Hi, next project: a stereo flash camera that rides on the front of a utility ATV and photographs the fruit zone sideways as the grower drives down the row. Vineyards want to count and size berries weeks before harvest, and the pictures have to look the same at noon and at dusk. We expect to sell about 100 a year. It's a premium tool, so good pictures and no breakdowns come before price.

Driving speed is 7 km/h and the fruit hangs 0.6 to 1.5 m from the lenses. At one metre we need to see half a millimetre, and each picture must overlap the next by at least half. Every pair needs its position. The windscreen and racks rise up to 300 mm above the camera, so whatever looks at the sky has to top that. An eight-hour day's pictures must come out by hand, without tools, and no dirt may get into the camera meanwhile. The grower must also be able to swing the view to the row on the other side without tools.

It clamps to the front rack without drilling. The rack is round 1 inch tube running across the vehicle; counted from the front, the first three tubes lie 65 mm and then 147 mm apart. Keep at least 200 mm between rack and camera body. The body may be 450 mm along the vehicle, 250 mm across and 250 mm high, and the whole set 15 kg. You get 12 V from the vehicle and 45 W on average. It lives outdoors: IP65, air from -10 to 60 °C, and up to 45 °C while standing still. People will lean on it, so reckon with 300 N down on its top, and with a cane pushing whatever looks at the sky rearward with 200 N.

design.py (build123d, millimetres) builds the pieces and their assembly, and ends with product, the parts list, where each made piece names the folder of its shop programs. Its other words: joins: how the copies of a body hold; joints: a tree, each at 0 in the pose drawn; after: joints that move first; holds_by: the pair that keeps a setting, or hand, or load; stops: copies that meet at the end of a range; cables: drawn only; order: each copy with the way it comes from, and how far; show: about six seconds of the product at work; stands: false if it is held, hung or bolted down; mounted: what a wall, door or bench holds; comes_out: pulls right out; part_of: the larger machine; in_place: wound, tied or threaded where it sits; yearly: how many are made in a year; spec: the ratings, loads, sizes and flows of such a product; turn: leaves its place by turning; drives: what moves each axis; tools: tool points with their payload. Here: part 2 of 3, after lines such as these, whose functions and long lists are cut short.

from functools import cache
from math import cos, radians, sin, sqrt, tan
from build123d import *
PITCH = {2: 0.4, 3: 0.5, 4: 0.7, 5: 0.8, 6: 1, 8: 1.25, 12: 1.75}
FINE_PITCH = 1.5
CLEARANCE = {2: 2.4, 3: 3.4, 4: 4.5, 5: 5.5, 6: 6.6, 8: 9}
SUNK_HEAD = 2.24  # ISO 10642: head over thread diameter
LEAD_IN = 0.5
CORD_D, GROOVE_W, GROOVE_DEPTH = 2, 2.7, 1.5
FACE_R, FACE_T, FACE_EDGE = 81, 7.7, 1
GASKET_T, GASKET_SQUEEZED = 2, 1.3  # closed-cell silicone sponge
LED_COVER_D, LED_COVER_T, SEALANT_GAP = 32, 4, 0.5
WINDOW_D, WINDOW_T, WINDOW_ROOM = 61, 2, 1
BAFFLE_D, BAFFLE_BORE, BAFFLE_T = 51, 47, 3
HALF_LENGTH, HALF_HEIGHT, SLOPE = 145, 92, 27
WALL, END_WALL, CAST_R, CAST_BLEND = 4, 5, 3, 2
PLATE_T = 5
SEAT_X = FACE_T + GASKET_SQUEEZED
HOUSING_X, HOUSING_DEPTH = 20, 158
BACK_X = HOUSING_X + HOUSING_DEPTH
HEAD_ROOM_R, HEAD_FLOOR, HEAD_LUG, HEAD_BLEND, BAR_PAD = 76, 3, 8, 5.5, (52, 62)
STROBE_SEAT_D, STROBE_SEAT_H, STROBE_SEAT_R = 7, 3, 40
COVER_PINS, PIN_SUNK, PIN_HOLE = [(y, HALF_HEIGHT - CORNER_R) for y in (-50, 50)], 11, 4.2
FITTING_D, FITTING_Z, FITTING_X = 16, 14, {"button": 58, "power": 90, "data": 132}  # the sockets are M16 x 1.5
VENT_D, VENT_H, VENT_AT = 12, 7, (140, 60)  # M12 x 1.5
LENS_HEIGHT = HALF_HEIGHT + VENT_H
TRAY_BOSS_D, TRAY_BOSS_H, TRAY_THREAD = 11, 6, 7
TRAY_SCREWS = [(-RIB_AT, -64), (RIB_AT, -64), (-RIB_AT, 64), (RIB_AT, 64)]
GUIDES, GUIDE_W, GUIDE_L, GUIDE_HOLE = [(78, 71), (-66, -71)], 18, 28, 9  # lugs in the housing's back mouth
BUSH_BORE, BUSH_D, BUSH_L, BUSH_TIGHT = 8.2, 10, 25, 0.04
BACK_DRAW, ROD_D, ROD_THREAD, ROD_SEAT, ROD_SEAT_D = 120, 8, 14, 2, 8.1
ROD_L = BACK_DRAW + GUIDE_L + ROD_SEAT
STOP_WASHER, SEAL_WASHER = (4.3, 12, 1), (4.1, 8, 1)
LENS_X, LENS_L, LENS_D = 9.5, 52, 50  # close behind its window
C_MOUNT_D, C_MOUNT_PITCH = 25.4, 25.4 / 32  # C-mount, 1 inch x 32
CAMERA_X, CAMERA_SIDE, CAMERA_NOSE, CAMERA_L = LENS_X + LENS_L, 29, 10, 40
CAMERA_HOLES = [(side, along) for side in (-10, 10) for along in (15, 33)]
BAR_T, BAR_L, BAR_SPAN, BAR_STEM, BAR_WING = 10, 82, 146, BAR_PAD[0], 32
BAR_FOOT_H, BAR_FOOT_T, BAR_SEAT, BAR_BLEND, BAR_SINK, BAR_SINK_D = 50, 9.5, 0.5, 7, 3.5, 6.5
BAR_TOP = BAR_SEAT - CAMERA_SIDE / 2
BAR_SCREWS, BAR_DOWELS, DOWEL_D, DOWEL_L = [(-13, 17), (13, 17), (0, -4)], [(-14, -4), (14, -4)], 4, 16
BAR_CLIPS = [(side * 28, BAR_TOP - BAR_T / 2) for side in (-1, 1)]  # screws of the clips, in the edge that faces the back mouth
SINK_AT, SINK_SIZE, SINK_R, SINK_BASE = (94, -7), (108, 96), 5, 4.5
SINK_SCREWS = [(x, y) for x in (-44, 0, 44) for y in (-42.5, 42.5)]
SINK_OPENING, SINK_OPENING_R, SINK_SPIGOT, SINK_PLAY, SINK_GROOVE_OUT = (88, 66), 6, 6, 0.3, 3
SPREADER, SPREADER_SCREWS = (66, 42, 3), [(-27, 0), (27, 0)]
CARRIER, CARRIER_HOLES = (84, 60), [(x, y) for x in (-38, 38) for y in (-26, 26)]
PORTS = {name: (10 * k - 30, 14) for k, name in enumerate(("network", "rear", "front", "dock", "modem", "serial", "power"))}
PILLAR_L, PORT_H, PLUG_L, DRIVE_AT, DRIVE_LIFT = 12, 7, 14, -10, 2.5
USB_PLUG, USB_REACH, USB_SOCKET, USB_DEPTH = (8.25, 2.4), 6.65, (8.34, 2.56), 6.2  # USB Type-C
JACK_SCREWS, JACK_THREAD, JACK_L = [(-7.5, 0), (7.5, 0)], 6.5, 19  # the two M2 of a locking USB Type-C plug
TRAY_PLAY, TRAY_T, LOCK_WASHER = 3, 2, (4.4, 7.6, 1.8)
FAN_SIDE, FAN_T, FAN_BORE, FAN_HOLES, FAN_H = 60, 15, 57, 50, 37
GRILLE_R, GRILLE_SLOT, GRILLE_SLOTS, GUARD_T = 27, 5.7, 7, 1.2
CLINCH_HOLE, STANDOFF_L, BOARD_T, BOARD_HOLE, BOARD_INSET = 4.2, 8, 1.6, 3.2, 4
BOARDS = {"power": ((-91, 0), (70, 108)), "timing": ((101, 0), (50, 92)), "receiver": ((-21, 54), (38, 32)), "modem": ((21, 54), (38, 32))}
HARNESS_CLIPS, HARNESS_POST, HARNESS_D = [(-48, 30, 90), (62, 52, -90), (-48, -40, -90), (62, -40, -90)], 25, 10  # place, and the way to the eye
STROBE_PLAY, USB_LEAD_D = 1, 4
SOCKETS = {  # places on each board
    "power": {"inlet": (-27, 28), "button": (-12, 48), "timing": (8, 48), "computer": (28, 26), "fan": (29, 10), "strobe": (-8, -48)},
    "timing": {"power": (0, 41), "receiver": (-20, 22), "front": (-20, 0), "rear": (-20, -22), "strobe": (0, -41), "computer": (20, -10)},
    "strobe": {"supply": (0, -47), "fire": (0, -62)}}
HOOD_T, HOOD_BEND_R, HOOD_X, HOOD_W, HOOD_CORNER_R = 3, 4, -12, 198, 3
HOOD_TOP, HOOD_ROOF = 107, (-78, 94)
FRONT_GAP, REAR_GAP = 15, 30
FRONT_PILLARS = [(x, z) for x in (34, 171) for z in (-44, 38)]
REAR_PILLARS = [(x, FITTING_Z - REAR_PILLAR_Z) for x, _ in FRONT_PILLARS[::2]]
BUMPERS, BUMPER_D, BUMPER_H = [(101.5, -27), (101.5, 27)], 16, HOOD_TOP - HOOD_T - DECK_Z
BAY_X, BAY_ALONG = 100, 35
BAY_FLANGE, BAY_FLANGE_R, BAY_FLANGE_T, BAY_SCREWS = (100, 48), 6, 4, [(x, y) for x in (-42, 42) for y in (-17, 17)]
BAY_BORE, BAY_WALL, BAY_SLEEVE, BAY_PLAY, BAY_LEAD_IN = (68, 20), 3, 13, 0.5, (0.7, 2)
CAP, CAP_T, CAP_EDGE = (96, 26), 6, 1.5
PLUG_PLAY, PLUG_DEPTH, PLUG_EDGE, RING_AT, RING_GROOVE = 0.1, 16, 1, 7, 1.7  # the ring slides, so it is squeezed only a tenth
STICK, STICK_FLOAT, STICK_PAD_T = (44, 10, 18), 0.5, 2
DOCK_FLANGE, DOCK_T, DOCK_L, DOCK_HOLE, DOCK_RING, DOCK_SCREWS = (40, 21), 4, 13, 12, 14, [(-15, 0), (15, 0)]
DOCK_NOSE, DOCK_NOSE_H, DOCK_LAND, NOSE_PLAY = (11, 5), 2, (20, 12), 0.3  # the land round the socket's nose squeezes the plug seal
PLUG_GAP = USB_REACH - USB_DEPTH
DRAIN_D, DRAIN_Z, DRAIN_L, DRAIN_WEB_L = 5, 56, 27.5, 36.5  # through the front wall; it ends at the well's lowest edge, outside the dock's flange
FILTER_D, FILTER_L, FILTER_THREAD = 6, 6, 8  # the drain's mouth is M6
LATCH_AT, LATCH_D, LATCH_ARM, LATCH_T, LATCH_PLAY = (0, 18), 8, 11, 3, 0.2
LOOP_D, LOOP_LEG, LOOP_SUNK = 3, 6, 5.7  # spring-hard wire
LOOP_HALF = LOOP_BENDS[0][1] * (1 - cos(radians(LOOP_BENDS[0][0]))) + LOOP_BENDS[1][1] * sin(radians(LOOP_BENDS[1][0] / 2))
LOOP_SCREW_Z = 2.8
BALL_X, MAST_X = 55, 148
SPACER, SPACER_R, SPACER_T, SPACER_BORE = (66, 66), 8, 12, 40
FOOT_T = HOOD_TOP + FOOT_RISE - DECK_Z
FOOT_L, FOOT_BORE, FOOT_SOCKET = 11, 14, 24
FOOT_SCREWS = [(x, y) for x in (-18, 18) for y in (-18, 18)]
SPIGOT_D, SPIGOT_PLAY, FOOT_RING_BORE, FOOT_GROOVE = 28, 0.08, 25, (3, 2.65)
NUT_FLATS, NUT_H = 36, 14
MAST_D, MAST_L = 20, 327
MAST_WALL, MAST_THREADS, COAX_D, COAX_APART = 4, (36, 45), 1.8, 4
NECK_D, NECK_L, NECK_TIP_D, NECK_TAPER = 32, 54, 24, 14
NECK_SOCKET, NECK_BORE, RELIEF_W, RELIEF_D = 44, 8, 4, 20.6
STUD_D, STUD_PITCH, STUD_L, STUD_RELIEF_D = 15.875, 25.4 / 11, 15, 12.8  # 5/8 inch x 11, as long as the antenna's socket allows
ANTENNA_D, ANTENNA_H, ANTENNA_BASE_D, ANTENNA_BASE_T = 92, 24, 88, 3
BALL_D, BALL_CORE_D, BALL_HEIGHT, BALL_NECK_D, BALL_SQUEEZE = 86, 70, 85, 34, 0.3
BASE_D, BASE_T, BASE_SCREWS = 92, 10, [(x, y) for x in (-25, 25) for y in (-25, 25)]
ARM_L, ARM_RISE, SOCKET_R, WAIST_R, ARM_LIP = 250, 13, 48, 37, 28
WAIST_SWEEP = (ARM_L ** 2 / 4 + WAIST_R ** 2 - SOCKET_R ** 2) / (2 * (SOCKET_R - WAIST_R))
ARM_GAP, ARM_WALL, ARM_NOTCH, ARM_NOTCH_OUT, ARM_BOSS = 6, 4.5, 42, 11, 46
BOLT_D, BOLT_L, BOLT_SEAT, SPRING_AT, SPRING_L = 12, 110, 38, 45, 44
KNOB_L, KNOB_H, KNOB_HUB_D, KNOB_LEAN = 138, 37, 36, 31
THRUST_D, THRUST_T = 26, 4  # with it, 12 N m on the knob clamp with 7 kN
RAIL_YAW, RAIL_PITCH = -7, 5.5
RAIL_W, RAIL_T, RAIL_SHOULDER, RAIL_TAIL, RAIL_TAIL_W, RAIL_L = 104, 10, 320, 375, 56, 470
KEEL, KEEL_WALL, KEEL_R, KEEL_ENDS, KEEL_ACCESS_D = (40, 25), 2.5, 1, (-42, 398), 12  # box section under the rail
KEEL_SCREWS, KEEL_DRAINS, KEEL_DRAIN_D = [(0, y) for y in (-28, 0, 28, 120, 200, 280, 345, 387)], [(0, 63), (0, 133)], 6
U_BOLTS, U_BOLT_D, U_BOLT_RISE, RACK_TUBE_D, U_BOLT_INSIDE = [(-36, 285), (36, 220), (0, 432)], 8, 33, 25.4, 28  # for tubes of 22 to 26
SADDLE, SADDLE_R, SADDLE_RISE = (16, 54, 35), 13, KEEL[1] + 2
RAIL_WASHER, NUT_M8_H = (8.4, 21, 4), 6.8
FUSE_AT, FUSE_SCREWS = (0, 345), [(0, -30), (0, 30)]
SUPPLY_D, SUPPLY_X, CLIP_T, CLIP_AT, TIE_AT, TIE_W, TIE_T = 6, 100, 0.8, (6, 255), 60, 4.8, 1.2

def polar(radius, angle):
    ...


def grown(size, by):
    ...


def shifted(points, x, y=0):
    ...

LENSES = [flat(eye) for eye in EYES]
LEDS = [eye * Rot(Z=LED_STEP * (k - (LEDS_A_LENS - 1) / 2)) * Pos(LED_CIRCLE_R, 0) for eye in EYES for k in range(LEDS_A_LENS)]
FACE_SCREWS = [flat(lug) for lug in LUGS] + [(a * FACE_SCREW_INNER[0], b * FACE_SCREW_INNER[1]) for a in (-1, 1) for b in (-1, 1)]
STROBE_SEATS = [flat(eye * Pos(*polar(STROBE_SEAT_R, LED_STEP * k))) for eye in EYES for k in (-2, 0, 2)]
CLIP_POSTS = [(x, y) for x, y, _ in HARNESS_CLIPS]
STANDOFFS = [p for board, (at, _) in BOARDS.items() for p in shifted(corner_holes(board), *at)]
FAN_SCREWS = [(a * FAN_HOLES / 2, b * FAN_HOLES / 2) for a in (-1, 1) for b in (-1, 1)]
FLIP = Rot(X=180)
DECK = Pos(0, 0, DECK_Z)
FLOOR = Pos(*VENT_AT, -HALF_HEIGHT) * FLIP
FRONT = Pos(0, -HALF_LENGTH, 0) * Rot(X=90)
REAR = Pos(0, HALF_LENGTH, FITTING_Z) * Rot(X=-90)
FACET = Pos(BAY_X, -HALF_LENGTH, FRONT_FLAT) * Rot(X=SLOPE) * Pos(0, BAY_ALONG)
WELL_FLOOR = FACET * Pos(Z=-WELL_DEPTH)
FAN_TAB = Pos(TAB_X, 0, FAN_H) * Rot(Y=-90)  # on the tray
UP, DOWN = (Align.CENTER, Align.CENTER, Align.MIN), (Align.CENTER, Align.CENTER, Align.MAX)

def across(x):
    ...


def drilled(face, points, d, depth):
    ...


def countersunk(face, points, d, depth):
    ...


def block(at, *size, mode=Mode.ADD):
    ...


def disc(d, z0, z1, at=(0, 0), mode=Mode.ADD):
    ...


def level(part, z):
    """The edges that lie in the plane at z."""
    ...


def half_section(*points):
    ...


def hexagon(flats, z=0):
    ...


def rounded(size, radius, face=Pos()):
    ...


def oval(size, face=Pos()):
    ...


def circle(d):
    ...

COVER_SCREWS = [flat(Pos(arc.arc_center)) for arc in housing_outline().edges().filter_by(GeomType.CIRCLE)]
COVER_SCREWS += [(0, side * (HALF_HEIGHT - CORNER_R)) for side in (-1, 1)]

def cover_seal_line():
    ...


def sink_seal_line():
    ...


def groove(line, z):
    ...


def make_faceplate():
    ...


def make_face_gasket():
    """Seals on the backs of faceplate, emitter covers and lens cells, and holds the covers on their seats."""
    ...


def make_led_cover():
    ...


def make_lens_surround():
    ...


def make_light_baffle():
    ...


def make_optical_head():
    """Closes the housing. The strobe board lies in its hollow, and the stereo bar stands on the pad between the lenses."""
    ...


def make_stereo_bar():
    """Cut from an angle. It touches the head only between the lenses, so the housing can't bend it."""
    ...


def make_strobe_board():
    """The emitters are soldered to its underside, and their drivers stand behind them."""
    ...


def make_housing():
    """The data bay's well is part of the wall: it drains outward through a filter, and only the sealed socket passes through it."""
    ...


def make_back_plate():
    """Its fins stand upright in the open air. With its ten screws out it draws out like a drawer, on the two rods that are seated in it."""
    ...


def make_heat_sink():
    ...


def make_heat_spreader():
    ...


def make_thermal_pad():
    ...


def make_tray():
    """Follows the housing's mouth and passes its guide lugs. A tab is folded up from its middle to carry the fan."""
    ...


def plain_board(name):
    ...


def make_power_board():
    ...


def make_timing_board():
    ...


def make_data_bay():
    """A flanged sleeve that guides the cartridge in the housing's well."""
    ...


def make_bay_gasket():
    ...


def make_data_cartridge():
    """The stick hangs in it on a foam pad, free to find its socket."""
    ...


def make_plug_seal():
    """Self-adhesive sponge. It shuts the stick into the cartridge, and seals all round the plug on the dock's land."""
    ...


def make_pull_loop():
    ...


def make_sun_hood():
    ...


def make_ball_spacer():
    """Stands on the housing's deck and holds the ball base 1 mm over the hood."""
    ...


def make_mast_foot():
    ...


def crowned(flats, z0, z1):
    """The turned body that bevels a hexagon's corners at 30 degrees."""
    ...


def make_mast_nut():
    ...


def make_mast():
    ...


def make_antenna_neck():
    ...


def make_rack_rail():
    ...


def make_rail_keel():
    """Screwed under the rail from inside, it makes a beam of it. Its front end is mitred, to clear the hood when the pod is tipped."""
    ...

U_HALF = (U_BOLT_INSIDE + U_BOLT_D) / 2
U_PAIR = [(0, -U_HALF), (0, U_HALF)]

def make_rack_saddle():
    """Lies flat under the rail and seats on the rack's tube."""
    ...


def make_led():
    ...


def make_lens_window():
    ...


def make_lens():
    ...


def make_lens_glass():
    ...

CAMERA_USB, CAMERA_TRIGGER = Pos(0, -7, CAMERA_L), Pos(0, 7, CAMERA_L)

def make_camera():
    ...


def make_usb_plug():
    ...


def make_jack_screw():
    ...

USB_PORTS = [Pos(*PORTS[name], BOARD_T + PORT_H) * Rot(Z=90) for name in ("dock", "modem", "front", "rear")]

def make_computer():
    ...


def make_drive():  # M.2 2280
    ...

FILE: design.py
def make_data_stick():
    with BuildPart() as stick:
        extrude(rounded(STICK[:2], 3), STICK[2])
        extrude(oval(USB_PLUG), -USB_REACH)
    return stick.part


def make_stick_pad():
    with BuildPart() as pad:
        extrude(rounded(STICK[:2], 3), STICK_PAD_T)
    return pad.part


def make_dock_socket():
    mouth_z = DOCK_T + DOCK_NOSE_H
    with BuildPart() as socket:
        extrude(oval(DOCK_FLANGE), DOCK_T)
        extrude(oval(DOCK_LAND), mouth_z + PLUG_GAP - GASKET_SQUEEZED)
        extrude(oval(DOCK_NOSE), mouth_z)
        disc(DOCK_HOLE - 0.2, -DOCK_L, 0)
        extrude(groove(circle(DOCK_RING + CORD_D).face().outer_wire(), 0), GROOVE_DEPTH, dir=(0, 0, 1), mode=Mode.SUBTRACT)
        extrude(oval(USB_SOCKET, Pos(Z=mouth_z)), -USB_DEPTH, mode=Mode.SUBTRACT)
        countersunk(Pos(Z=DOCK_T), DOCK_SCREWS, 3, DOCK_T)
    return socket.part


def make_latch_post():
    seat = CAP_T + LATCH_PLAY
    with BuildPart() as post:
        shank(3, BAY_FLANGE_T - 0.2)
        disc(LATCH_D, 0, seat)
        disc(5, seat, seat + LATCH_T + 0.1)
        disc(LATCH_D, seat + LATCH_T + 0.1, seat + LATCH_T + 2)
        extrude(hexagon(2.5, seat + LATCH_T + 2), -2, mode=Mode.SUBTRACT)
    return post.part


def make_latch_button():
    with BuildPart() as button:
        extrude(oval((LATCH_ARM + LATCH_D / 2, LATCH_D), Rot(Z=90) * Pos(LATCH_D / 4 - LATCH_ARM / 2, 0)), LATCH_T)
        extrude(oval((LATCH_ARM - LATCH_D / 2 - 1, 3), Rot(Z=90) * Pos(-LATCH_ARM / 2 - LATCH_D / 4, 0)), LATCH_T + 4)
        Hole(2.55)
    return button.part


COAX_AT, MODULE_SOCKET = (0, 10), (0, -11)


def make_radio_module(name, can):
    with BuildPart() as module:
        add(plain_board(name))
        block((0, 0, BOARD_T), *can)
        block((*MODULE_SOCKET, BOARD_T), 13, 5, PORT_H)
        disc(4, BOARD_T, BOARD_T + PORT_H, COAX_AT)
    return module.part


def make_fan_frame():
    with BuildPart() as frame:
        extrude(rounded((FAN_SIDE, FAN_SIDE), 4), FAN_T)
        Hole(FAN_BORE / 2)
        disc(24, 0, 2)
        block((0, 0, 0), FAN_SIDE - 1, 3, 2)
        block((0, 0, 0), 3, FAN_SIDE - 1, 2)
        disc(19.8, 2, FAN_T - 3)
        drilled(Pos(Z=FAN_T), FAN_SCREWS, 3.6, FAN_T)
    return frame.part


def make_fan_rotor():
    with BuildPart() as rotor:
        disc(25, 2.5, FAN_T - 1)
        with Locations((0, 0, 8.3)), PolarLocations(19, 7):
            Box(16, 14, 1, rotation=(40, 0, 0))
        disc(20, 2.5, FAN_T - 2.9, mode=Mode.SUBTRACT)
    return rotor.part


def make_fan_guard():
    with BuildPart() as guard:
        with BuildSketch():
            for r in (28, 22, 16, 10):
                Circle(r + 0.7)
                Circle(r - 0.7, mode=Mode.SUBTRACT)
            for turn in (-45, 45):
                Rectangle(FAN_HOLES * sqrt(2), 2, rotation=turn)
            with Locations(*FAN_SCREWS):
                Circle(3.5)
                Circle(CLEARANCE[3] / 2, mode=Mode.SUBTRACT)
        extrude(amount=GUARD_T)
    return guard.part


def panel_fitting(flats, d, inside):
    extrude(hexagon(flats), 4)
    disc(d, -inside, 0)


FITTING_L = 14


def make_m12_socket(capped):
    with BuildPart() as socket:
        panel_fitting(19, FITTING_D, 9)
        disc(12, -FITTING_L, 15)
        if capped:
            disc(15, 6, 18)
        else:
            disc(9.5, 6, 15, mode=Mode.SUBTRACT)
    return socket.part


SUPPLY_PLUG_L = 46


def make_supply_plug():
    with BuildPart() as plug:
        revolve(half_section((6, 0), (8, 0), (8, 13), (7, 13), (7, 34), (4.5, SUPPLY_PLUG_L), (0, SUPPLY_PLUG_L), (0, 9), (6, 9)), Axis.Z)
    return plug.part


def make_power_button():
    with BuildPart() as button:
        panel_fitting(19, FITTING_D, FITTING_L)
        disc(12, 4, 7)
        fillet(level(button, 7), 1)
    return button.part


def make_vent():
    with BuildPart() as vent:
        panel_fitting(16, VENT_D, 7)
        disc(15, 4, VENT_H)
        disc(7, -7, 3, mode=Mode.SUBTRACT)
    return vent.part


def make_drain_filter():
    with BuildPart() as plug:
        panel_fitting(8, FILTER_D, FILTER_L)
        disc(4, -FILTER_L, 2, mode=Mode.SUBTRACT)
        disc(6, 3.5, 4, mode=Mode.SUBTRACT)
    return plug.part


FUSE_BOX = (26, 46, 24)


def make_fuse_holder():
    with BuildPart() as holder:
        extrude(rounded(FUSE_BOX[:2], 5), FUSE_BOX[2])
        fillet(level(holder, FUSE_BOX[2]), 4)
        extrude(oval((72, 14), Rot(Z=90)), 3)
        drilled(Pos(Z=3), FUSE_SCREWS, CLEARANCE[4], 3)
    return holder.part


def make_antenna():
    with BuildPart() as radome:
        with Locations((0, 0, ANTENNA_BASE_T)):
            Cone(ANTENNA_D / 2, ANTENNA_D / 2 - 1.5, ANTENNA_H - ANTENNA_BASE_T, align=UP)
        fillet(level(radome, ANTENNA_H), 8)
        chamfer(level(radome, ANTENNA_BASE_T), 1)
        disc(STUD_D + 10, 0, STUD_L + 4, mode=Mode.SUBTRACT)
    return radome.part


def make_antenna_base():
    with BuildPart() as base:
        disc(ANTENNA_BASE_D, 0, ANTENNA_BASE_T)
        chamfer(level(base, 0), 1)
        disc(STUD_D + 10, 0, STUD_L + 4)
        disc(STUD_D, 0, STUD_L + 2, mode=Mode.SUBTRACT)
    return base.part


# Bought units: the ball arm
def make_ball_base():
    with BuildPart() as base:
        disc(BASE_D, 0, BASE_T)
        disc(BALL_NECK_D, BASE_T, BALL_HEIGHT)
        fillet(level(base, BASE_T).sort_by(SortBy.RADIUS)[0], 8)
        fillet(level(base, BASE_T).sort_by(SortBy.RADIUS)[-1], 2)
        with Locations((0, 0, BALL_HEIGHT)):
            Sphere(BALL_CORE_D / 2)
        countersunk(Pos(Z=BASE_T), BASE_SCREWS, 6, BASE_T)
    return base.part


def make_rubber_ball():
    with BuildPart() as ball:
        Sphere(BALL_D / 2)
        Sphere(BALL_CORE_D / 2, mode=Mode.SUBTRACT)
        disc(BALL_NECK_D, -BALL_D, 0, mode=Mode.SUBTRACT)
    return ball.part


def arm_profile(wall, end):
    """Half the arm's section: two sockets, and the hollow arc of the waist that touches both."""
    half = ARM_L / 2
    touch = Vector(half, 0) + Vector(-half, WAIST_R + WAIST_SWEEP).normalized() * (SOCKET_R - wall)
    lip = (half + end, sqrt((SOCKET_R - wall) ** 2 - end ** 2))
    with BuildSketch() as shape:
        with BuildLine():
            waist = ThreePointArc((-touch.X, touch.Y), (0, WAIST_R - wall), touch)
            TangentArc(touch, lip, tangent=waist % 1)
            TangentArc(waist @ 0, (-lip[0], lip[1]), tangent=-(waist % 0))
            Polyline(lip, (lip[0], 0), (-lip[0], 0), (-lip[0], lip[1]))
        make_face()
    return shape.sketch


def make_arm_half(bolt_side):
    with BuildPart() as hollow:
        revolve(arm_profile(ARM_WALL, 1), Axis.X)
        Box(ARM_L - BALL_D - 2 * ARM_WALL, BALL_D, BALL_D, mode=Mode.INTERSECT)
        disc(26, 0, ARM_BOSS, mode=Mode.SUBTRACT)
        disc(24, 0, ARM_BOSS, (SPRING_AT, 0), mode=Mode.SUBTRACT)
        Box(ARM_L, ARM_WALL, BALL_D, mode=Mode.SUBTRACT)
    with BuildPart() as half:
        revolve(arm_profile(0, ARM_LIP), Axis.X, 180)
        disc(KNOB_HUB_D - 2, 0, ARM_BOSS)
        split(bisect_by=Plane.XY.offset(ARM_GAP / 2))
        add(hollow.part, mode=Mode.SUBTRACT)
        for side in (-1, 1):
            with Locations((side * ARM_L / 2, 0)):
                Sphere(BALL_D / 2 - BALL_SQUEEZE, rotation=(0, 90, 0), mode=Mode.SUBTRACT)
            extrude(oval((2 * ARM_NOTCH, ARM_NOTCH), Pos(side * (ARM_L / 2 + ARM_NOTCH_OUT), 0) * Rot(X=90)), BALL_D, both=True, mode=Mode.SUBTRACT)
        Hole(BOLT_D / 2 + 0.75)
        disc(17, 0, SPRING_L / 2, (SPRING_AT, 0), mode=Mode.SUBTRACT)
        if bolt_side:
            extrude(hexagon(18.3, BOLT_SEAT), ARM_BOSS, mode=Mode.SUBTRACT)
    return half.part


KNOB_THREAD, KNOB_OFF = 20, 14 * 360


def make_wing_knob():
    tip, hub = KNOB_L / 2, KNOB_HUB_D / 2
    with BuildPart() as knob:
        with BuildSketch() as plan:
            Polygon((-tip, -6), (0, -10), (tip, -6), (tip, 6), (0, 10), (-tip, 6), align=None)
            Circle(hub)
            fillet([v for v in plan.vertices() if abs(v.X) < hub], 25)
            fillet([v for v in plan.vertices() if abs(v.X) > tip - 1], 5)
        extrude(amount=KNOB_H)
        revolve(half_section((0, 0), (hub - 3, 0), (hub - 1, 6), (tip + 2, 19), (tip + 2, KNOB_H), (0, KNOB_H)), Axis.Z, mode=Mode.INTERSECT)
        fillet(knob.faces().sort_by(Axis.Z)[-1].outer_wire().edges(), 3)
        Hole(BOLT_D / 2)
        disc(25, KNOB_THREAD, KNOB_H, mode=Mode.SUBTRACT)
    return knob.part


# Standard parts
def shank(d, length):
    revolve(half_section((0, -length), (0.38 * d, -length), (d / 2, 0.12 * d - length), (d / 2, 0), (0, 0)), Axis.Z)


def make_screw(standard, d, length):
    key = {"ISO4762": {3: 2.5, 4: 3, 6: 5}}.get(standard, {3: 2, 4: 2.5, 5: 3, 6: 4})[d]
    with BuildPart() as screw:
        shank(d, length)
        if standard == "ISO4762":
            top = d
            disc(1.5 * d + 1, 0, top)
            chamfer(level(screw, top), d / 10)
        elif standard == "ISO7380":
            top, rim = 0.55 * d, 0.94 * d
            with BuildSketch(Plane.XZ):
                with BuildLine():
                    Polyline((0.4 * d, top), (0, top), (0, 0), (rim, 0), (rim, 0.08 * d))
                    RadiusArc((0.4 * d, top), (rim, 0.08 * d), d)
                make_face()
            revolve(axis=Axis.Z)
        elif standard == "ISO10642":
            top = 0
            Cone(d / 2, SUNK_HEAD * d / 2, (SUNK_HEAD - 1) * d / 2, align=DOWN)
        else:
            top, key = 0, d / 2
        extrude(hexagon(key, top), -0.45 * d, mode=Mode.SUBTRACT)
    return screw.part


def make_clamp_bolt():
    with BuildPart() as bolt:
        extrude(hexagon(18), 7.5)
        revolve(crowned(18, 0, 7.5), Axis.Z, mode=Mode.INTERSECT)
        shank(BOLT_D, BOLT_L)
    return bolt.part


def make_lock_nut():
    with BuildPart() as nut:
        extrude(hexagon(13), NUT_M8_H)
        revolve(crowned(13, 0, NUT_M8_H), Axis.Z, mode=Mode.INTERSECT)
        with Locations((0, 0, NUT_M8_H)):
            Cone(6.1, 5.2, 2.4, align=UP)
        Hole(U_BOLT_D / 2)
    return nut.part


def make_ring(bore, outside, height):
    with BuildPart() as ring:
        disc(outside, 0, height)
        Hole(bore / 2)
    return ring.part


def make_panel_nut(d):
    with BuildPart() as nut:
        extrude(hexagon(d + 3), 2.8)
        Hole(d / 2)
    return nut.part


def clip_eye(d):
    return Pos(11, 0, d / 2 + 1.5)


def make_cable_clip(d, screw):
    with BuildPart() as clip:
        block((3, 0, 0), 16, 10, CLIP_T)
        Hole(CLEARANCE[screw] / 2)
        with Locations(clip_eye(d) * Rot(X=90)):
            Cylinder(d / 2 + 1.4, 10)
            Hole(d / 2)
    return clip.part


TIE_R = WAIST_R + WAIST_SWEEP - sqrt(WAIST_SWEEP ** 2 - (TIE_AT + TIE_W / 2) ** 2)
TIE_EYE = Rot(X=38) * Pos(Z=TIE_R + SUPPLY_D / 2 + 0.6)


def make_cable_tie():
    """Goes round one half of the arm only, through the gap, so that the halves can still part."""
    with BuildPart() as tie:
        for grow, mode in ((TIE_T, Mode.ADD), (0, Mode.SUBTRACT)):
            with BuildSketch(Plane.YZ):
                Circle(TIE_R + grow)
                with Locations((0, ARM_GAP / 2 - grow)):
                    Rectangle(BALL_D, BALL_D, align=(Align.CENTER, Align.MIN), mode=Mode.INTERSECT)
                with Locations((TIE_EYE.position.Y, TIE_EYE.position.Z)):
                    Circle(SUPPLY_D / 2 + grow)
            extrude(amount=TIE_W / 2, both=True, mode=mode)
    return tie.part


def make_mast_seal():
    with BuildPart() as seal:
        disc(FOOT_BORE + 1.6, 0, FOOT_L + FOOT_T - FOOT_SOCKET)
        disc(FOOT_BORE + 5, -2, 0)
        with Locations((0, -COAX_APART / 2), (0, COAX_APART / 2)):
            Hole(COAX_D / 2)
    return seal.part


def make_bumper():
    with BuildPart() as bumper:
        disc(BUMPER_D, -BUMPER_H, 0)
        fillet(level(bumper, -BUMPER_H), 2)
    return bumper.part


def make_clinch_nut():
    with BuildPart() as nut:
        disc(6.3, 0, 1.5)
        disc(CLINCH_HOLE, -0.9, 0)
        Hole(1.5)
    return nut.part


def make_dowel(length):
    with BuildPart() as pin:
        disc(DOWEL_D, 0, length)
        chamfer(pin.edges().filter_by(GeomType.CIRCLE), 0.4)
    return pin.part


def make_guide_rod():
    with BuildPart() as rod:
        disc(ROD_D, 0, ROD_L)
        chamfer(rod.edges().filter_by(GeomType.CIRCLE), LEAD_IN)
        for end in (FLIP, Pos(Z=ROD_L)):
            drilled(end, [(0, 0)], 4, ROD_THREAD)
        for side in (-1, 1):  # flats for a 7 mm spanner
            block((side * (7 + ROD_D) / 2, 0, ROD_L - ROD_THREAD - 8), ROD_D, ROD_D, 6, mode=Mode.SUBTRACT)
    return rod.part


PILLAR_STUD, PILLAR_THREAD = 6, 9


def make_pillar(d, flats, length):
    with BuildPart() as pillar:
        extrude(hexagon(flats), length)
        shank(d, PILLAR_STUD)
        disc(d, length - PILLAR_THREAD, length, mode=Mode.SUBTRACT)
    return pillar.part


def make_u_bolt():
    """Its origin is the underside of the rail."""
    with BuildPart() as bolt:
        with BuildLine(Plane.YZ) as path:
            bow = CenterArc((0, U_BOLT_INSIDE / 2 - SADDLE_RISE - RACK_TUBE_D), U_HALF, 180, 180)
            Line((-U_HALF, U_BOLT_RISE), bow @ 0)
            Line(bow @ 1, (U_HALF, U_BOLT_RISE))
        with BuildSketch(Pos(0, -U_HALF, U_BOLT_RISE)):
            Circle(U_BOLT_D / 2)
        sweep(path=path.line)
    return bolt.part


def make_cord_seal(line):
    with BuildPart() as seal:
        with BuildSketch(Plane(line @ 0, z_dir=line % 0)):
            Circle(CORD_D / 2)
        sweep(path=line)
    return seal.part


def make_o_ring(bore):
    with BuildPart() as ring:
        Torus((bore + CORD_D) / 2, CORD_D / 2)
    return ring.part


# Against the vehicle's shaking all screws and pillars come with a nylon locking patch. The mast's threads are set in sealant.
SCREWS = {"Face screw": ("ISO10642", 3, 16), "Head screw": ("ISO10642", 4, 12), "Back screw": ("ISO7380", 4, 12),
          "Bar screw": ("ISO4762", 4, 16), "Camera screw": ("ISO4762", 3, 10), "Strobe screw": ("ISO4762", 3, 6), "Board screw": ("ISO4762", 3, 6),
          "Computer screw": ("ISO4762", 3, 6), "Spreader screw": ("ISO10642", 3, 8), "Sink screw": ("ISO4762", 4, 10), "Tray screw": ("ISO4762", 4, 10),
          "Fan screw": ("ISO4762", 3, 20), "Bay screw": ("ISO10642", 3, 10), "Dock screw": ("ISO10642", 3, 10), "Loop screw": ("ISO4026", 3, 4),
          "Hood screw": ("ISO7380", 5, 10), "Foot screw": ("ISO10642", 4, 30), "Base screw": ("ISO10642", 6, 35), "Keel screw": ("ISO4762", 6, 12),
          "Rail screw": ("ISO10642", 6, 20), "Fuse screw": ("ISO4762", 4, 10), "Clip screw": ("ISO7380", 5, 10), "SSD screw": ("ISO4762", 3, 5),
          "Lead clip screw": ("ISO4762", 3, 6), "Rod screw": ("ISO4762", 4, 16), "Stop screw": ("ISO4762", 4, 10)}

# Places in the product
POD = Pos(0, 0, LENS_HEIGHT)
SINK = POD * FRONT * Pos(*SINK_AT)
SINK_INSIDE = SINK * Pos(Z=-SINK_SPIGOT) * FLIP
COMPUTER = SINK_INSIDE * Pos(Z=PILLAR_L)
DRIVE = COMPUTER * Pos(39, DRIVE_AT, BOARD_T + DRIVE_LIFT)
TRAY = POD * across(BACK_X - TRAY_BOSS_H) * Rot(Y=180)
FAN = TRAY * FAN_TAB
BACK_OUTSIDE, ROD_ENDS = POD * across(BACK_X + PLATE_T), POD * across(BACK_X + ROD_SEAT - ROD_L)
BOARD_AT = {name: TRAY * Pos(*at, STANDOFF_L) for name, (at, _) in BOARDS.items()} | {"strobe": POD * across(SEAT_X + HEAD_FLOOR + STROBE_SEAT_H)}
CAMERAS = [POD * across(CAMERA_X) * Pos(*p) for p in LENSES]
USB_PLUGS = [place * CAMERA_USB for place in CAMERAS] + [COMPUTER * port for port in USB_PORTS]
BAR_EDGE = POD * across(HOUSING_X + BAR_L)
CLIPS_ON_BAR = [BAR_EDGE * Pos(*p, CLIP_T) * Rot(Z=-90) * FLIP for p in BAR_CLIPS]
CLIPS_ON_TRAY = [TRAY * Pos(x, y, HARNESS_POST) * Rot(Z=turn) for x, y, turn in HARNESS_CLIPS]
BAY = POD * FACET * Pos(Z=GASKET_SQUEEZED)
CARTRIDGE = BAY * Pos(Z=BAY_FLANGE_T)
LATCH = CARTRIDGE * Pos(*LATCH_AT)
DOCK = POD * WELL_FLOOR
FITTING = {name: POD * REAR * Pos(x, 0) for name, x in FITTING_X.items()}
SUPPLY_PLUG = FITTING["power"] * Pos(Z=7)
FOOT = POD * DECK * Pos(MAST_X, 0)
NECK = FOOT * Pos(Z=MAST_L - NECK_SOCKET)
POD_BASE = POD * DECK * Pos(BALL_X, 0, SPACER_T)
POD_BALL = POD_BASE * Pos(Z=BALL_HEIGHT)
ARM = POD_BALL * Rot(X=ARM_RISE) * Pos(Y=ARM_L / 2) * across(0)
KNOB_SIDE = ARM * FLIP
RACK_BALL = POD_BALL * Pos(0, *polar(ARM_L, ARM_RISE)) * Rot(Z=RAIL_YAW) * Rot(X=RAIL_PITCH)
RACK_BASE = RACK_BALL * Pos(Z=-BALL_HEIGHT)
RAIL = RACK_BASE * Pos(Z=-RAIL_T)
RAIL_CLIP = RACK_BASE * Pos(*CLIP_AT)
TIES = [ARM * Pos(X=side * TIE_AT) for side in (-1, 1)]
U_LEGS = [leg for place in U_BOLTS for leg in shifted(U_PAIR, *place)]


def spread(face, points, piece, turn=Rot()):
    return [face * Pos(*p) * turn * piece for p in points]


if __name__ == "__main__":
    screw = {name: make_screw(*size) for name, size in SCREWS.items()}
    led_cover, led, camera, usb_plug, jack_screw = make_led_cover(), make_led(), make_camera(), make_usb_plug(), make_jack_screw()

    cover_seal, lead_clip, harness_clip = make_cord_seal(cover_seal_line()), make_cable_clip(2 * USB_LEAD_D, 3), make_cable_clip(HARNESS_D, 3)
    ball_base, rubber_ball, panel_nut, tie = make_ball_base(), make_rubber_ball(), make_panel_nut(FITTING_D), make_cable_tie()
    cord_lift = GROOVE_DEPTH - CORD_D / 2
    assembly = Compound(children=[
        RAIL * make_rack_rail(),  # Rack rail-1
        RAIL * make_rail_keel(),  # Rail keel-1
        *spread(RAIL * Pos(Z=-KEEL_WALL), KEEL_SCREWS, screw["Keel screw"], FLIP),  # Keel screw
        *spread(RAIL, U_BOLTS, make_u_bolt()),  # U-bolt
        *spread(RAIL, U_BOLTS, make_rack_saddle()),  # Rack saddle
        *spread(RACK_BASE, U_LEGS, make_ring(*RAIL_WASHER)),  # Rail washer
        *spread(RACK_BASE * Pos(Z=RAIL_WASHER[2]), U_LEGS, make_lock_nut()),  # Rail nut
        RACK_BASE * Pos(*FUSE_AT) * make_fuse_holder(),  # Fuse holder-1
        *spread(RACK_BASE * Pos(*FUSE_AT, 3), FUSE_SCREWS, screw["Fuse screw"]),  # Fuse screw
        *[place * ball_base for place in (RACK_BASE, POD_BASE)],  # Ball base
        *[place * rubber_ball for place in (RACK_BALL, POD_BALL)],  # Rubber ball
        *spread(RACK_BASE * Pos(Z=BASE_T), BASE_SCREWS, screw["Rail screw"]),  # Rail screw
        *spread(POD_BASE * Pos(Z=BASE_T), BASE_SCREWS, screw["Base screw"]),  # Base screw
        ARM * make_arm_half(True),  # Bolt-side arm half-1
        KNOB_SIDE * make_arm_half(False),  # Knob-side arm half-1
        ARM * Pos(SPRING_AT, 0, -SPRING_L / 2) * make_ring(13, 16, SPRING_L),  # Arm spring-1
        ARM * Pos(Z=BOLT_SEAT) * make_clamp_bolt(),  # Clamp bolt-1
        KNOB_SIDE * Pos(Z=ARM_BOSS) * make_ring(BOLT_D + 0.2, THRUST_D, THRUST_T),  # Thrust bearing-1
        KNOB_SIDE * Pos(Z=ARM_BOSS + THRUST_T) * Rot(Z=90 + ARM_RISE - KNOB_LEAN) * make_wing_knob(),  # Wing knob-1
        POD * make_sun_hood(),  # Sun hood-1
        *spread(POD * FRONT, FRONT_PILLARS, make_pillar(5, 8, FRONT_GAP), Rot(Z=90)),  # Front pillar
        *spread(POD * REAR, REAR_PILLARS, make_pillar(5, 8, REAR_GAP)),  # Rear pillar
        *spread(POD * FRONT * Pos(Z=FRONT_GAP + HOOD_T), FRONT_PILLARS, screw["Hood screw"]),  # Hood screw
        *spread(POD * REAR * Pos(Z=REAR_GAP + HOOD_T), REAR_PILLARS, screw["Hood screw"]),  # Hood screw
        RAIL_CLIP * make_cable_clip(SUPPLY_D, 5),  # Cable clip-1
        RAIL_CLIP * Pos(Z=CLIP_T) * screw["Clip screw"],  # Clip screw-1
        *[place * tie for place in TIES],  # Cable tie
        POD * across(HOUSING_X) * make_housing(),  # Housing-1
        *spread(POD * across(HOUSING_X + PIN_SUNK - DOWEL_L), COVER_PINS, make_dowel(DOWEL_L)),  # Head pin
        *spread(POD * across(BACK_X - LEAD_IN - BUSH_L), GUIDES, make_ring(BUSH_BORE, BUSH_D + BUSH_TIGHT, BUSH_L)),  # Guide bush
        *spread(ROD_ENDS, GUIDES, make_guide_rod()),  # Guide rod
        *spread(ROD_ENDS, GUIDES, make_ring(*STOP_WASHER), FLIP),  # Stop washer
        *spread(ROD_ENDS * Pos(Z=-STOP_WASHER[2]), GUIDES, screw["Stop screw"], FLIP),  # Stop screw
        POD * DECK * Pos(BALL_X, 0) * make_ball_spacer(),  # Ball spacer-1
        *spread(POD * DECK, BUMPERS, make_bumper(), FLIP),  # Hood bumper
        FITTING["power"] * make_m12_socket(False),  # Power socket-1
        SUPPLY_PLUG * make_supply_plug(),  # Supply plug-1
        FITTING["data"] * make_m12_socket(True),  # Data socket-1
        FITTING["button"] * make_power_button(),  # Power switch-1
        *[FITTING[name] * Pos(Z=-END_WALL) * FLIP * panel_nut for name in ("power", "data")],  # Panel nut
        FITTING["button"] * Pos(Z=-END_WALL) * FLIP * make_panel_nut(FITTING_D),  # Switch nut-1
        POD * FLOOR * make_vent(),  # Membrane vent-1
        POD * FLOOR * Pos(Z=-WALL) * FLIP * make_panel_nut(VENT_D),  # Vent nut-1
        POD * FRONT * Pos(BAY_X, DRAIN_Z) * make_drain_filter(),  # Drain filter-1
        POD * across(0) * make_faceplate(),  # Faceplate-1
        *spread(POD * across(0), FACE_SCREWS, screw["Face screw"], FLIP),  # Face screw
        *[POD * across(FACE_T - LED_COVER_T) * place * led_cover for place in LEDS],  # LED cover
        *spread(POD * across(0), LENSES, make_lens_surround()),  # Lens surround
        *spread(POD * across(FACE_T - WINDOW_T), LENSES, make_lens_window()),  # Lens window
        POD * across(SEAT_X - GASKET_T) * make_face_gasket(),  # Face gasket-1
        *[BOARD_AT["strobe"] * place * led for place in LEDS],  # LED
        POD * across(SEAT_X) * make_optical_head(),  # Optical head-1
        *spread(POD * across(HOUSING_X - PLATE_T), COVER_SCREWS, screw["Head screw"], FLIP),  # Head screw
        *[POD * across(x) * cover_seal for x in (HOUSING_X - cord_lift, BACK_X + cord_lift)],  # Cover seal
        BOARD_AT["strobe"] * make_strobe_board(),  # Strobe board-1
        *spread(BOARD_AT["strobe"] * Pos(Z=BOARD_T), STROBE_SEATS, screw["Strobe screw"]),  # Strobe screw
        *spread(POD * across(HOUSING_X - DOWEL_L / 2), BAR_DOWELS, make_dowel(DOWEL_L)),  # Dowel
        POD * across(HOUSING_X) * make_stereo_bar(),  # Stereo bar-1
        *spread(POD * across(HOUSING_X + BAR_FOOT_T), BAR_SCREWS, screw["Bar screw"]),  # Bar screw
        *[place * camera for place in CAMERAS],  # Camera
        *[s for place in CAMERAS for s in spread(place * Pos(Y=BAR_TOP - BAR_T + BAR_SINK) * Rot(X=90), CAMERA_HOLES, screw["Camera screw"])],  # Camera screw
        *[place * usb_plug for place in USB_PLUGS[:2]],  # Camera plug
        *[place * lead_clip for place in CLIPS_ON_BAR],  # Lead clip
        *spread(POD * across(LENS_X), LENSES, make_lens()),  # Lens
        *spread(POD * across(LENS_X), LENSES, make_lens_glass()),  # Lens glass
        *spread(POD * across((FACE_T + LENS_X - BAFFLE_T) / 2), LENSES, make_light_baffle()),  # Light baffle
        SINK * make_heat_sink(),  # Heat sink-1
        SINK * Pos(Z=cord_lift) * make_cord_seal(sink_seal_line()),  # Sink seal-1
        *spread(SINK * Pos(Z=SINK_BASE), SINK_SCREWS, screw["Sink screw"]),  # Sink screw
        SINK_INSIDE * make_heat_spreader(),  # Heat spreader-1
        *spread(SINK_INSIDE * Pos(Z=SPREADER[2]), SPREADER_SCREWS, screw["Spreader screw"]),  # Spreader screw
        SINK_INSIDE * Pos(Z=SPREADER[2]) * make_thermal_pad(),  # Thermal pad-1
        *spread(SINK_INSIDE, CARRIER_HOLES, make_pillar(3, 5.5, PILLAR_L)),  # Computer pillar
        COMPUTER * make_computer(),  # Computer-1
        *spread(COMPUTER * Pos(Z=BOARD_T), CARRIER_HOLES, screw["Computer screw"]),  # Computer screw
        DRIVE * make_drive(),  # SSD-1
        DRIVE * Pos(Z=0.8) * screw["SSD screw"],  # SSD screw-1
        *[place * usb_plug for place in USB_PLUGS[2:]],  # Computer plug
        *[s for place in USB_PLUGS for s in spread(place * Pos(Z=PLUG_L), JACK_SCREWS, jack_screw)],  # Jack screw
        POD * across(BACK_X) * make_back_plate(),  # Back plate-1
        *spread(BACK_OUTSIDE, COVER_SCREWS, screw["Back screw"]),  # Back screw
        *spread(BACK_OUTSIDE, GUIDES, make_ring(*SEAL_WASHER)),  # Sealing washer
        *spread(BACK_OUTSIDE * Pos(Z=SEAL_WASHER[2]), GUIDES, screw["Rod screw"]),  # Rod screw
        TRAY * make_tray(),  # Electronics tray-1
        *spread(TRAY * Pos(Z=TRAY_T), TRAY_SCREWS, make_ring(*LOCK_WASHER)),  # Wedge lock washer
        *spread(TRAY * Pos(Z=TRAY_T + LOCK_WASHER[2]), TRAY_SCREWS, screw["Tray screw"]),  # Tray screw
        *spread(TRAY, STANDOFFS, make_ring(3, CLINCH_HOLE, STANDOFF_L)),  # Standoff
        *spread(TRAY, CLIP_POSTS, make_ring(3, CLINCH_HOLE, HARNESS_POST)),  # Clip post
        *[place * harness_clip for place in CLIPS_ON_TRAY],  # Harness clip
        *spread(BAR_EDGE * Pos(Z=CLIP_T), BAR_CLIPS, screw["Lead clip screw"]),  # Lead clip screw
        *[place * Pos(Z=CLIP_T) * screw["Lead clip screw"] for place in CLIPS_ON_TRAY],  # Lead clip screw
        BOARD_AT["power"] * make_power_board(),  # Power board-1
        BOARD_AT["timing"] * make_timing_board(),  # Timing board-1
        BOARD_AT["receiver"] * make_radio_module("receiver", (22, 14, 2.4)),  # GNSS receiver-1
        BOARD_AT["modem"] * make_radio_module("modem", (30, 14, 3)),  # Modem-1
        *spread(TRAY * Pos(Z=STANDOFF_L + BOARD_T), STANDOFFS, screw["Board screw"]),  # Board screw
        *spread(FAN * Pos(Z=-TRAY_T), FAN_SCREWS, make_clinch_nut(), FLIP),  # Clinch nut
        FAN * make_fan_frame(),  # Fan frame-1
        FAN * make_fan_rotor(),  # Fan rotor-1
        FAN * Pos(Z=FAN_T) * make_fan_guard(),  # Fan guard-1
        *spread(FAN * Pos(Z=FAN_T + GUARD_T), FAN_SCREWS, screw["Fan screw"]),  # Fan screw
        POD * FACET * make_bay_gasket(),  # Bay gasket-1
        BAY * make_data_bay(),  # Data bay-1
        *spread(CARTRIDGE, BAY_SCREWS, screw["Bay screw"]),  # Bay screw
        DOCK * make_dock_socket(),  # Dock socket-1
        DOCK * Pos(Z=cord_lift) * make_o_ring(DOCK_RING),  # Dock O-ring-1
        *spread(DOCK * Pos(Z=DOCK_T), DOCK_SCREWS, screw["Dock screw"]),  # Dock screw
        LATCH * make_latch_post(),  # Latch post-1
        LATCH * Pos(Z=CAP_T + LATCH_PLAY) * make_latch_button(),  # Latch button-1
        CARTRIDGE * make_data_cartridge(),  # Data cartridge-1
        CARTRIDGE * Pos(Z=-RING_AT) * make_cord_seal(oval(grown(BAY_BORE, CORD_D / 2 - RING_GROOVE - PLUG_PLAY)).face().outer_wire()),  # Cartridge O-ring-1
        CARTRIDGE * Pos(Z=-PLUG_DEPTH) * make_data_stick(),  # Data stick-1
        CARTRIDGE * Pos(Z=STICK[2] - PLUG_DEPTH) * make_stick_pad(),  # Stick pad-1
        CARTRIDGE * Pos(Z=-PLUG_DEPTH - GASKET_T) * make_plug_seal(),  # Plug seal-1
        CARTRIDGE * Pos(Z=CAP_T - LOOP_SUNK) * make_pull_loop(),  # Pull loop-1
        *[CARTRIDGE * Rot(Z=turn) * Pos(LOOP_HALF + LOOP_D / 2 + 4, 0, LOOP_SCREW_Z) * Rot(Y=90) * screw["Loop screw"] for turn in (0, 180)],  # Loop screw
        FOOT * make_mast_foot(),  # Mast foot-1
        FOOT * Pos(Z=-FOOT_GROOVE[0] - FOOT_GROOVE[1] / 2) * make_o_ring(FOOT_RING_BORE),  # Foot O-ring-1
        FOOT * Pos(Z=-FOOT_L) * make_mast_seal(),  # Mast seal-1
        *spread(FOOT * Pos(Z=FOOT_T), FOOT_SCREWS, screw["Foot screw"]),  # Foot screw
        FOOT * make_mast(),  # Mast-1
        FOOT * Pos(Z=FOOT_T) * make_mast_nut(),  # Mast nut-1
        NECK * make_antenna_neck(),  # Antenna neck-1
        NECK * Pos(Z=NECK_L) * make_antenna(),  # Antenna-1
        NECK * Pos(Z=NECK_L) * make_antenna_base(),  # Antenna base-1
    ])


# Cables
def xyz(place):
    return [round(v, 3) for v in place.position]


def way(place, local=(0, 0, 1)):
    return [round(v, 6) for v in (place * Pos(*local)).position - place.position]


def bent(points, radius):
    """Points and directions along straight runs that are joined by bends."""
    runs = [(b - a).normalized() for a, b in zip(points, points[1:])]
    stations = [(points[0], runs[0])]
    for corner, before, after in zip(points[1:], runs, runs[1:]):
        back = radius * tan(radians(before.get_angle(after)) / 2)
        if back > 0.1:
            stations += [(corner - before * back, before), (corner + after * back, after)]
    return [["pod", list(p), list(d)] for p, d in stations + [(points[-1], runs[-1])]]


def lead(d, start, start_run, via, end, end_run, colour="black", aside=0):
    """A cable that leaves one socket straight, passes points in the pod and enters another straight."""
    step = Vector(aside, aside, aside)
    ends = []
    for socket, run in ((start, start_run), (end, end_run)):
        out = Vector(way(socket))
        ends.append([socket.position + step - out * step.dot(out), socket.position + out * run + step])
    points = ends[0] + [POD.position + Vector(p) + step for p in via] + ends[1][::-1]
    return {"d": d, "finish": f"{colour} rubber", "through": bent(points, 3.3 * d)}


def pair(d, *route):
    return [lead(d, *route, colour=colour, aside=side * 0.4 * d) for colour, side in (("red", 1), ("black", -1))]


def socket(board, name):
    return BOARD_AT[board] * Pos(*SOCKETS[board][name], BOARD_T + PORT_H)


def port(name, plug=0):
    return COMPUTER * Pos(*PORTS[name], BOARD_T + PORT_H + plug)


def module(name, at):
    return BOARD_AT[name] * Pos(*at, BOARD_T + PORT_H)


def terminals(name):
    return FITTING[name] * Pos(Z=-FITTING_L) * FLIP


def harness(row, across_by, up_by, *ys):
    """Points of one lead in the upper (0) or lower (1) run of clips on the tray."""
    x, _, z = (POD.inverse() * CLIPS_ON_TRAY[2 * row] * clip_eye(HARNESS_D)).position
    return [(x + across_by, y, z + up_by) for y in ys]


def under_bar(side, *ys):
    """Points of one of the two leads that lie side by side in the stereo bar's clips."""
    x, _, z = (POD.inverse() * CLIPS_ON_BAR[0] * clip_eye(2 * USB_LEAD_D)).position
    return [(x + side * USB_LEAD_D / 2, y, z) for y in ys]


def coax(name, side):
    antenna = NECK * Pos(0, side * COAX_APART / 2, NECK_L + STUD_L + 2) * FLIP
    drop = antenna.position.Z - LENS_HEIGHT - 74
    return lead(COAX_D, antenna, drop, [(88, 6 * side, 74), (88, 21 * side, 64)], module(name, COAX_AT), 10)


def supply_lead():
    """From a drip loop over the hood, along the arm's far side and down the rail, with slack for each ball's whole range."""
    left, aft, fore, up, down = (1, 0, 0), (0, 1, 0), (0, -1, 0), (0, 0, 1), (0, 0, -1)
    plug = Pos((SUPPLY_PLUG * Pos(Z=SUPPLY_PLUG_L)).position)
    roof = POD * Pos(SUPPLY_X, 0, HOOD_TOP + 5)
    stations = [("pod", plug, aft), ("pod", plug * Pos(0, 28, -34), down), ("pod", plug * Pos(38, 10, -70) * Rot(Z=-25), left), ("pod", plug * Pos(76, -8, -34), up),
                ("pod", plug * Pos(74, -10, 36), up), ("pod", plug * Pos(52, -34, 67) * Rot(X=-SLOPE) * Rot(Z=-32), fore),
                ("pod", roof * Pos(3, 95, 0), fore), ("pod", roof * Pos(0, 54, 0), fore), ("arm", roof * Pos(-3, 28, 26), up),
                *[("arm", tie * TIE_EYE * Pos(X=end), left) for tie in TIES for end in (-3, 3)], ("rack", RACK_BASE * Pos(115, 35, 22), aft),
                *[("rack", RAIL_CLIP * clip_eye(SUPPLY_D) * Pos(Y=y), aft) for y in (-100, 10)], ("rack", RACK_BASE * Pos(0, FUSE_AT[1] - FUSE_BOX[1] / 2, 13), aft)]
    return {"d": SUPPLY_D, "finish": "black rubber", "through": [[body, xyz(place), way(place, heading)] for body, place, heading in stations]}


# Supply rails
#   12 V   the vehicle's accessory lead, fused with 15 A at the battery; 7.5 A blade fuse on the rail, which blows first; supply lead, power socket,
#          power board (15 A fuse, only as a back-up); 3.8 A, and 5 A when the battery sags to 9 V
#   KEY    12 V through the power switch, 1 mA: turns on the load switch and the 48 V converter and gates the fire pulse, so off stops the flashes at once
#   5 V    power board's step-down converter, 1 A at most: timing board, GNSS receiver and fan
#   48 V   power board's step-up converter, 35 mA mean; the strobe board's capacitors give 29 A for 200 us, five times a second
# Loads and sensors
#   computer, SSD      12 V 3 A with all that hangs on its USB ports, pair from the power board; serial cable from the timing board; network cable to the data socket
#   cameras            5 V 0.6 A each by their USB cables from the computer; trigger cables from the timing board
#   12 LEDs            37 to 40 V, 2.4 A pulsed, each soldered to its own channel of the strobe board, which the timing board fires
#   fan                5 V 0.28 A, pair from the power board; its driver is built in
#   GNSS receiver      5 V, data and second pulse by one cable from the timing board; coax up the mast
#   modem, data stick  USB cables from the computer; the modem's coax up the mast
# Keyed plugs: no lead fits another's socket, but for the two triggers, which carry the same signal
#   48 V Micro-Fit 2; 12 V in VH 2; computer's supply VH 3; button XH 2; serial XH 3; timing board's supply XH 4; receiver XH 5; fan PH 2; fire PH 3; triggers PH 4
# The strobe's two leads are plugged to it on the bench. Each lead to the tray has a bight that straightens as the back plate draws out, and the rods' stops
# end that travel before any lead is taut. The plugs on the boards are left off
CABLES = [
    *pair(2.2, terminals("power"), 13, [(90, 118, -62), (118, 118, -62)], socket("power", "inlet"), 37.4),
    *pair(1.4, terminals("button"), 26, [(58, 105, -44), (112, 105, -44)], socket("power", "button"), 43.4),
    *pair(2.2, socket("power", "computer"), 17.4, [*harness(0, -2.5, 0.5, 63, -78), (66, -78, 41.5), (66, -78, 24), (124, -78, 24), (124, -96, 0)], port("power"), 22),
    *pair(1.2, socket("power", "fan"), 9.4, [(146, 44, 10), (146, 30, 28.5)], FAN * Pos(-11, 28.5, FAN_T), 10),
    *pair(1.6, socket("power", "strobe"), 20, [*harness(1, 2, -2, 70, 25), (100, 25, -53), (100, 90, -53), (56, 90, -53)], socket("strobe", "supply"), 32),
    lead(3, socket("power", "timing"), 13.4, harness(0, 1.5, 2.8, 62, -76), socket("timing", "power"), 13.4),
    lead(2.5, socket("timing", "receiver"), 15.4, harness(0, -0.5, -2.4, -81, 0), module("receiver", MODULE_SOCKET), 8.4),
    lead(2.5, socket("timing", "strobe"), 12.9, [*harness(1, 2, -1, -80, -24), (112, -24, -62), (112, 56, -62), (50, 56, -62)], socket("strobe", "fire"), 26),
    lead(2.5, socket("timing", "computer"), 13.4, [(142, -121, -44), (128, -108, -60), (80, -108, -60), (80, -100, -42), (114, -100, -42)], port("serial"), 18.4),
    lead(2.5, socket("timing", "front"), 22, [(133, -70, 20), (64, -66, 31), (64, -46, 31), (132, -46, 26)], CAMERAS[1] * CAMERA_TRIGGER * Pos(Z=PLUG_L), 14),
    lead(2.5, socket("timing", "rear"), 16.9, [*harness(1, -2, 2.4, -81, 84), (138.5, 84, -14), (84, 84, -4), (84, 84, 16), (132, 80, 16)],
         CAMERAS[0] * CAMERA_TRIGGER * Pos(Z=PLUG_L), 14),
    lead(USB_LEAD_D, USB_PLUGS[1] * Pos(Z=PLUG_L), 15, [(131, -72, -42), (84, -76, -46)], port("front", PLUG_L), 16),
    lead(USB_LEAD_D, USB_PLUGS[0] * Pos(Z=PLUG_L), 15, [(133, 72, -30), *under_bar(1, 72, -44), (74, -78, -30)], port("rear", PLUG_L), 8),
    lead(USB_LEAD_D, terminals("data"), 34, [*under_bar(-1, 92, -41), (64, -78, -30)], port("network"), 22, "blue"),
    lead(3, module("modem", MODULE_SOCKET), 9, [*harness(0, 2.9, -1, -40, -90), (134, -90, 20), (134, -90, -68), (104, -88, -68)], port("modem", PLUG_L), 18),
    lead(3, DOCK * Pos(Z=-DOCK_L) * FLIP, 14, [(94, -88, 20)], port("dock", PLUG_L), 16.4),
    coax("receiver", 1), coax("modem", -1),
    supply_lead(),
]


# The product
def thread(male, d, start, end, pitch=None):
    ends = [[0, 0, p] if isinstance(p, (int, float)) else list(p) for p in (start, end)]
    return {"male": male, "d": d, "pitch": pitch or PITCH[d], "from": ends[0], "to": ends[1]}


def made(name, material, finish, **more):
    return {name: {"folder": name.lower().replace(" ", "_"), "material": material, "finish": finish, **more}}


def bought(what, material, finish, grams, *threads):
    return {"bought": what, "material": material, "finish": finish, "grams": grams} | ({"threads": list(threads)} if threads else {})


def bought_pillar(d, length, grams):
    return bought(f"hexagon spacer M{d} x {length}, male and female", STAINLESS, "stainless steel", grams,
                  thread(True, d, 0, -PILLAR_STUD), thread(False, d, length, length - PILLAR_THREAD))


def jack_threads(*faces):
    return [thread(False, 2, xyz(face * Pos(*p)), xyz(face * Pos(*p, -JACK_THREAD))) for face in faces for p in JACK_SCREWS]


def copies(name, last, first=1):
    return [f"{name}-{k}" for k in range(first, last + 1)]


def put(names, direction=None, travel=40):
    names = [names] if isinstance(names, str) else names
    return {"put": names} | ({"from": direction, "travel": travel} if direction else {})


def group(name, *steps):
    return {"group": name, "steps": list(steps)}


ALLOY, SHEET, STAINLESS = "aluminium 6061-T6", "aluminium 5052-H32", "stainless steel 304"
GREEN, BLACK, ARM_BLACK = "#7c9c58 paint", "black anodised", "#2c2d30 paint"
RIGHT, LEFT, AHEAD, BEHIND, ABOVE, BELOW = [-1, 0, 0], [1, 0, 0], [0, -1, 0], [0, 1, 0], [0, 0, 1], [0, 0, -1]
LENS_UNIT, ANTENNA_UNIT, LATCH_UNIT = "C-mount lens 8 mm f/2.8, 1.1 inch", "GNSS and LTE antenna 92 x 24", "turn button latch with quarter-turn detents, M3 stud"
FAN_UNIT, BALL_UNIT = "fan 60 x 15 with brushless motor, 5 V 1.4 W, 4500 rpm", "round base with rubber ball, size E (3.38 inch)"

product = {
    "name": "ATV-mounted vineyard crop imaging camera",
    "yearly": 100,
    "pieces": {
        **made("Sun hood", SHEET, GREEN),
        **made("Housing", "aluminium A356", GREEN),
        **made("Optical head", ALLOY, GREEN),
        **made("Faceplate", ALLOY, GREEN),
        **made("Back plate", ALLOY, GREEN),
        **made("Face gasket", "foam", "black foam"),
        **made("Bay gasket", "foam", "black foam"),
        **made("Plug seal", "foam", "black foam"),
        **made("Thermal pad", "silicone", "grey rubber"),
        **made("Light baffle", "foam", "black foam"),
        **made("LED cover", "acrylic", "clear #ffbe14"),
        **made("Lens surround", ALLOY, BLACK),
        **made("Stereo bar", ALLOY, "aluminium"),
        **made("Heat sink", ALLOY, BLACK),
        **made("Heat spreader", ALLOY, "aluminium"),
        **made("Electronics tray", SHEET, "aluminium"),
        **made("Strobe board", "FR4", "green plastic"),
        **made("Power board", "FR4", "green plastic"),
        **made("Timing board", "FR4", "green plastic"),
        **made("Data bay", ALLOY, BLACK),
        **made("Data cartridge", ALLOY, "#1f8fa6 anodised aluminium"),
        **made("Pull loop", STAINLESS, "stainless steel"),
        **made("Ball spacer", ALLOY, BLACK),
        **made("Rack rail", ALLOY, "#ecebe6 paint"),
        **made("Rail keel", ALLOY, BLACK),
        **made("Rack saddle", ALLOY, BLACK),
        **made("Mast foot", ALLOY, "aluminium", threads=[thread(False, MAST_D, FOOT_T, FOOT_T - FOOT_SOCKET + RELIEF_W, FINE_PITCH)]),
        **made("Mast nut", ALLOY, "aluminium", threads=[thread(False, MAST_D, 0, NUT_H, FINE_PITCH)]),
        **made("Mast", ALLOY, "aluminium", threads=[thread(True, MAST_D, 0, MAST_THREADS[0], FINE_PITCH), thread(True, MAST_D, MAST_L, MAST_L - MAST_THREADS[1], FINE_PITCH)]),
        **made("Antenna neck", "acetal (POM)", "black plastic",
               threads=[thread(False, MAST_D, 0, NECK_SOCKET - RELIEF_W, FINE_PITCH), thread(True, STUD_D, NECK_L + STUD_L, NECK_L + RELIEF_W, STUD_PITCH)]),
        "LED": bought("COB LED 24 x 24 with solder tabs, white, 36 V, 2.4 A in flashes of 200 us, 0.1 W mean", "aluminium", "#ffbe14 plastic", 2),
        "Lens window": bought("coated glass window 61 x 2", "glass", "#2a2030 glass", 15),
        "Lens": bought(LENS_UNIT, "aluminium", "#141018 paint", 105, thread(True, C_MOUNT_D, LENS_L, LENS_L + 4, C_MOUNT_PITCH)),
        "Lens glass": bought(LENS_UNIT, "glass", "#2a2030 glass", 65),
        "Camera": bought("global-shutter camera 12 MP, USB 3 with screw lock, 5 V 3 W, extended range to 75 C, with trigger plug", "aluminium", "dark grey paint", 55,
                         thread(False, C_MOUNT_D, 0, 6, C_MOUNT_PITCH), *jack_threads(CAMERA_USB),
                         *[thread(False, 3, (x, -CAMERA_SIDE / 2, z), (x, 5 - CAMERA_SIDE / 2, z)) for x, z in CAMERA_HOLES]),
        "Camera plug": bought("locking USB-C plug, moulded on its cable", "PVC", "black plastic", 4),
        "Computer plug": bought("locking USB-C plug, moulded on its lead", "PVC", "black plastic", 4),
        "Jack screw": bought("knurled M2 jack screw, captive in its plug", STAINLESS, "stainless steel", 1, thread(True, 2, -PLUG_L + 2, -JACK_L)),
        "Computer": bought("embedded GPU computer module on a carrier for vehicle supply, 12 V 20 W", "FR4", "#1d4d33 plastic", 110,
                           thread(False, 3, (39, DRIVE_AT, BOARD_T + DRIVE_LIFT), (39, DRIVE_AT, 0)), *jack_threads(*USB_PORTS)),
        "SSD": bought("M.2 2280 SSD, 2 TB, industrial grade to 85 C", "FR4", "#20325a plastic", 9),
        "Data stick": bought("USB-C solid-state stick, 2 TB, industrial grade to 85 C", "aluminium", "aluminium", 12),
        "Stick pad": bought("double-sided foam tape, 2 thick", "foam", "black foam", 0.5),
        "Dock socket": bought("USB-C flange socket, potted, IP67 with or without its plug, with a sealing land round its nose and a latching header on its back", "PBT-GF30", "black plastic", 10),

        "Latch post": bought(LATCH_UNIT, STAINLESS, "stainless steel", 4, thread(True, 3, 0, 0.2 - BAY_FLANGE_T)),
        "Latch button": bought(LATCH_UNIT, "aluminium", BLACK, 1),
        "GNSS receiver": bought("GNSS receiver module 5 V 0.6 W, for an external antenna", "FR4", "#a02020 plastic", 10),
        "Modem": bought("LTE modem module 5 V 2 W, for an external antenna", "FR4", "#20408a plastic", 12),
        "Antenna": bought(ANTENNA_UNIT, "ASA", "#26282e plastic", 110),
        "Antenna base": bought(ANTENNA_UNIT, "aluminium A380", "aluminium", 60, thread(False, STUD_D, 0, STUD_L + 2, STUD_PITCH)),
        "Fan frame": bought(FAN_UNIT, "PBT-GF30", "black plastic", 30),
        "Fan rotor": bought(FAN_UNIT, "PBT-GF30", "black plastic", 12),
        "Fan guard": bought("finger guard for a 60 mm fan", STAINLESS, "stainless steel", 9),
        "Power socket": bought("M12 T-coded panel connector 12 A, sealed", STAINLESS, "stainless steel", 22, thread(True, FITTING_D, 0, -9, FINE_PITCH),
                               thread(True, 12, 15, 5, 1)),
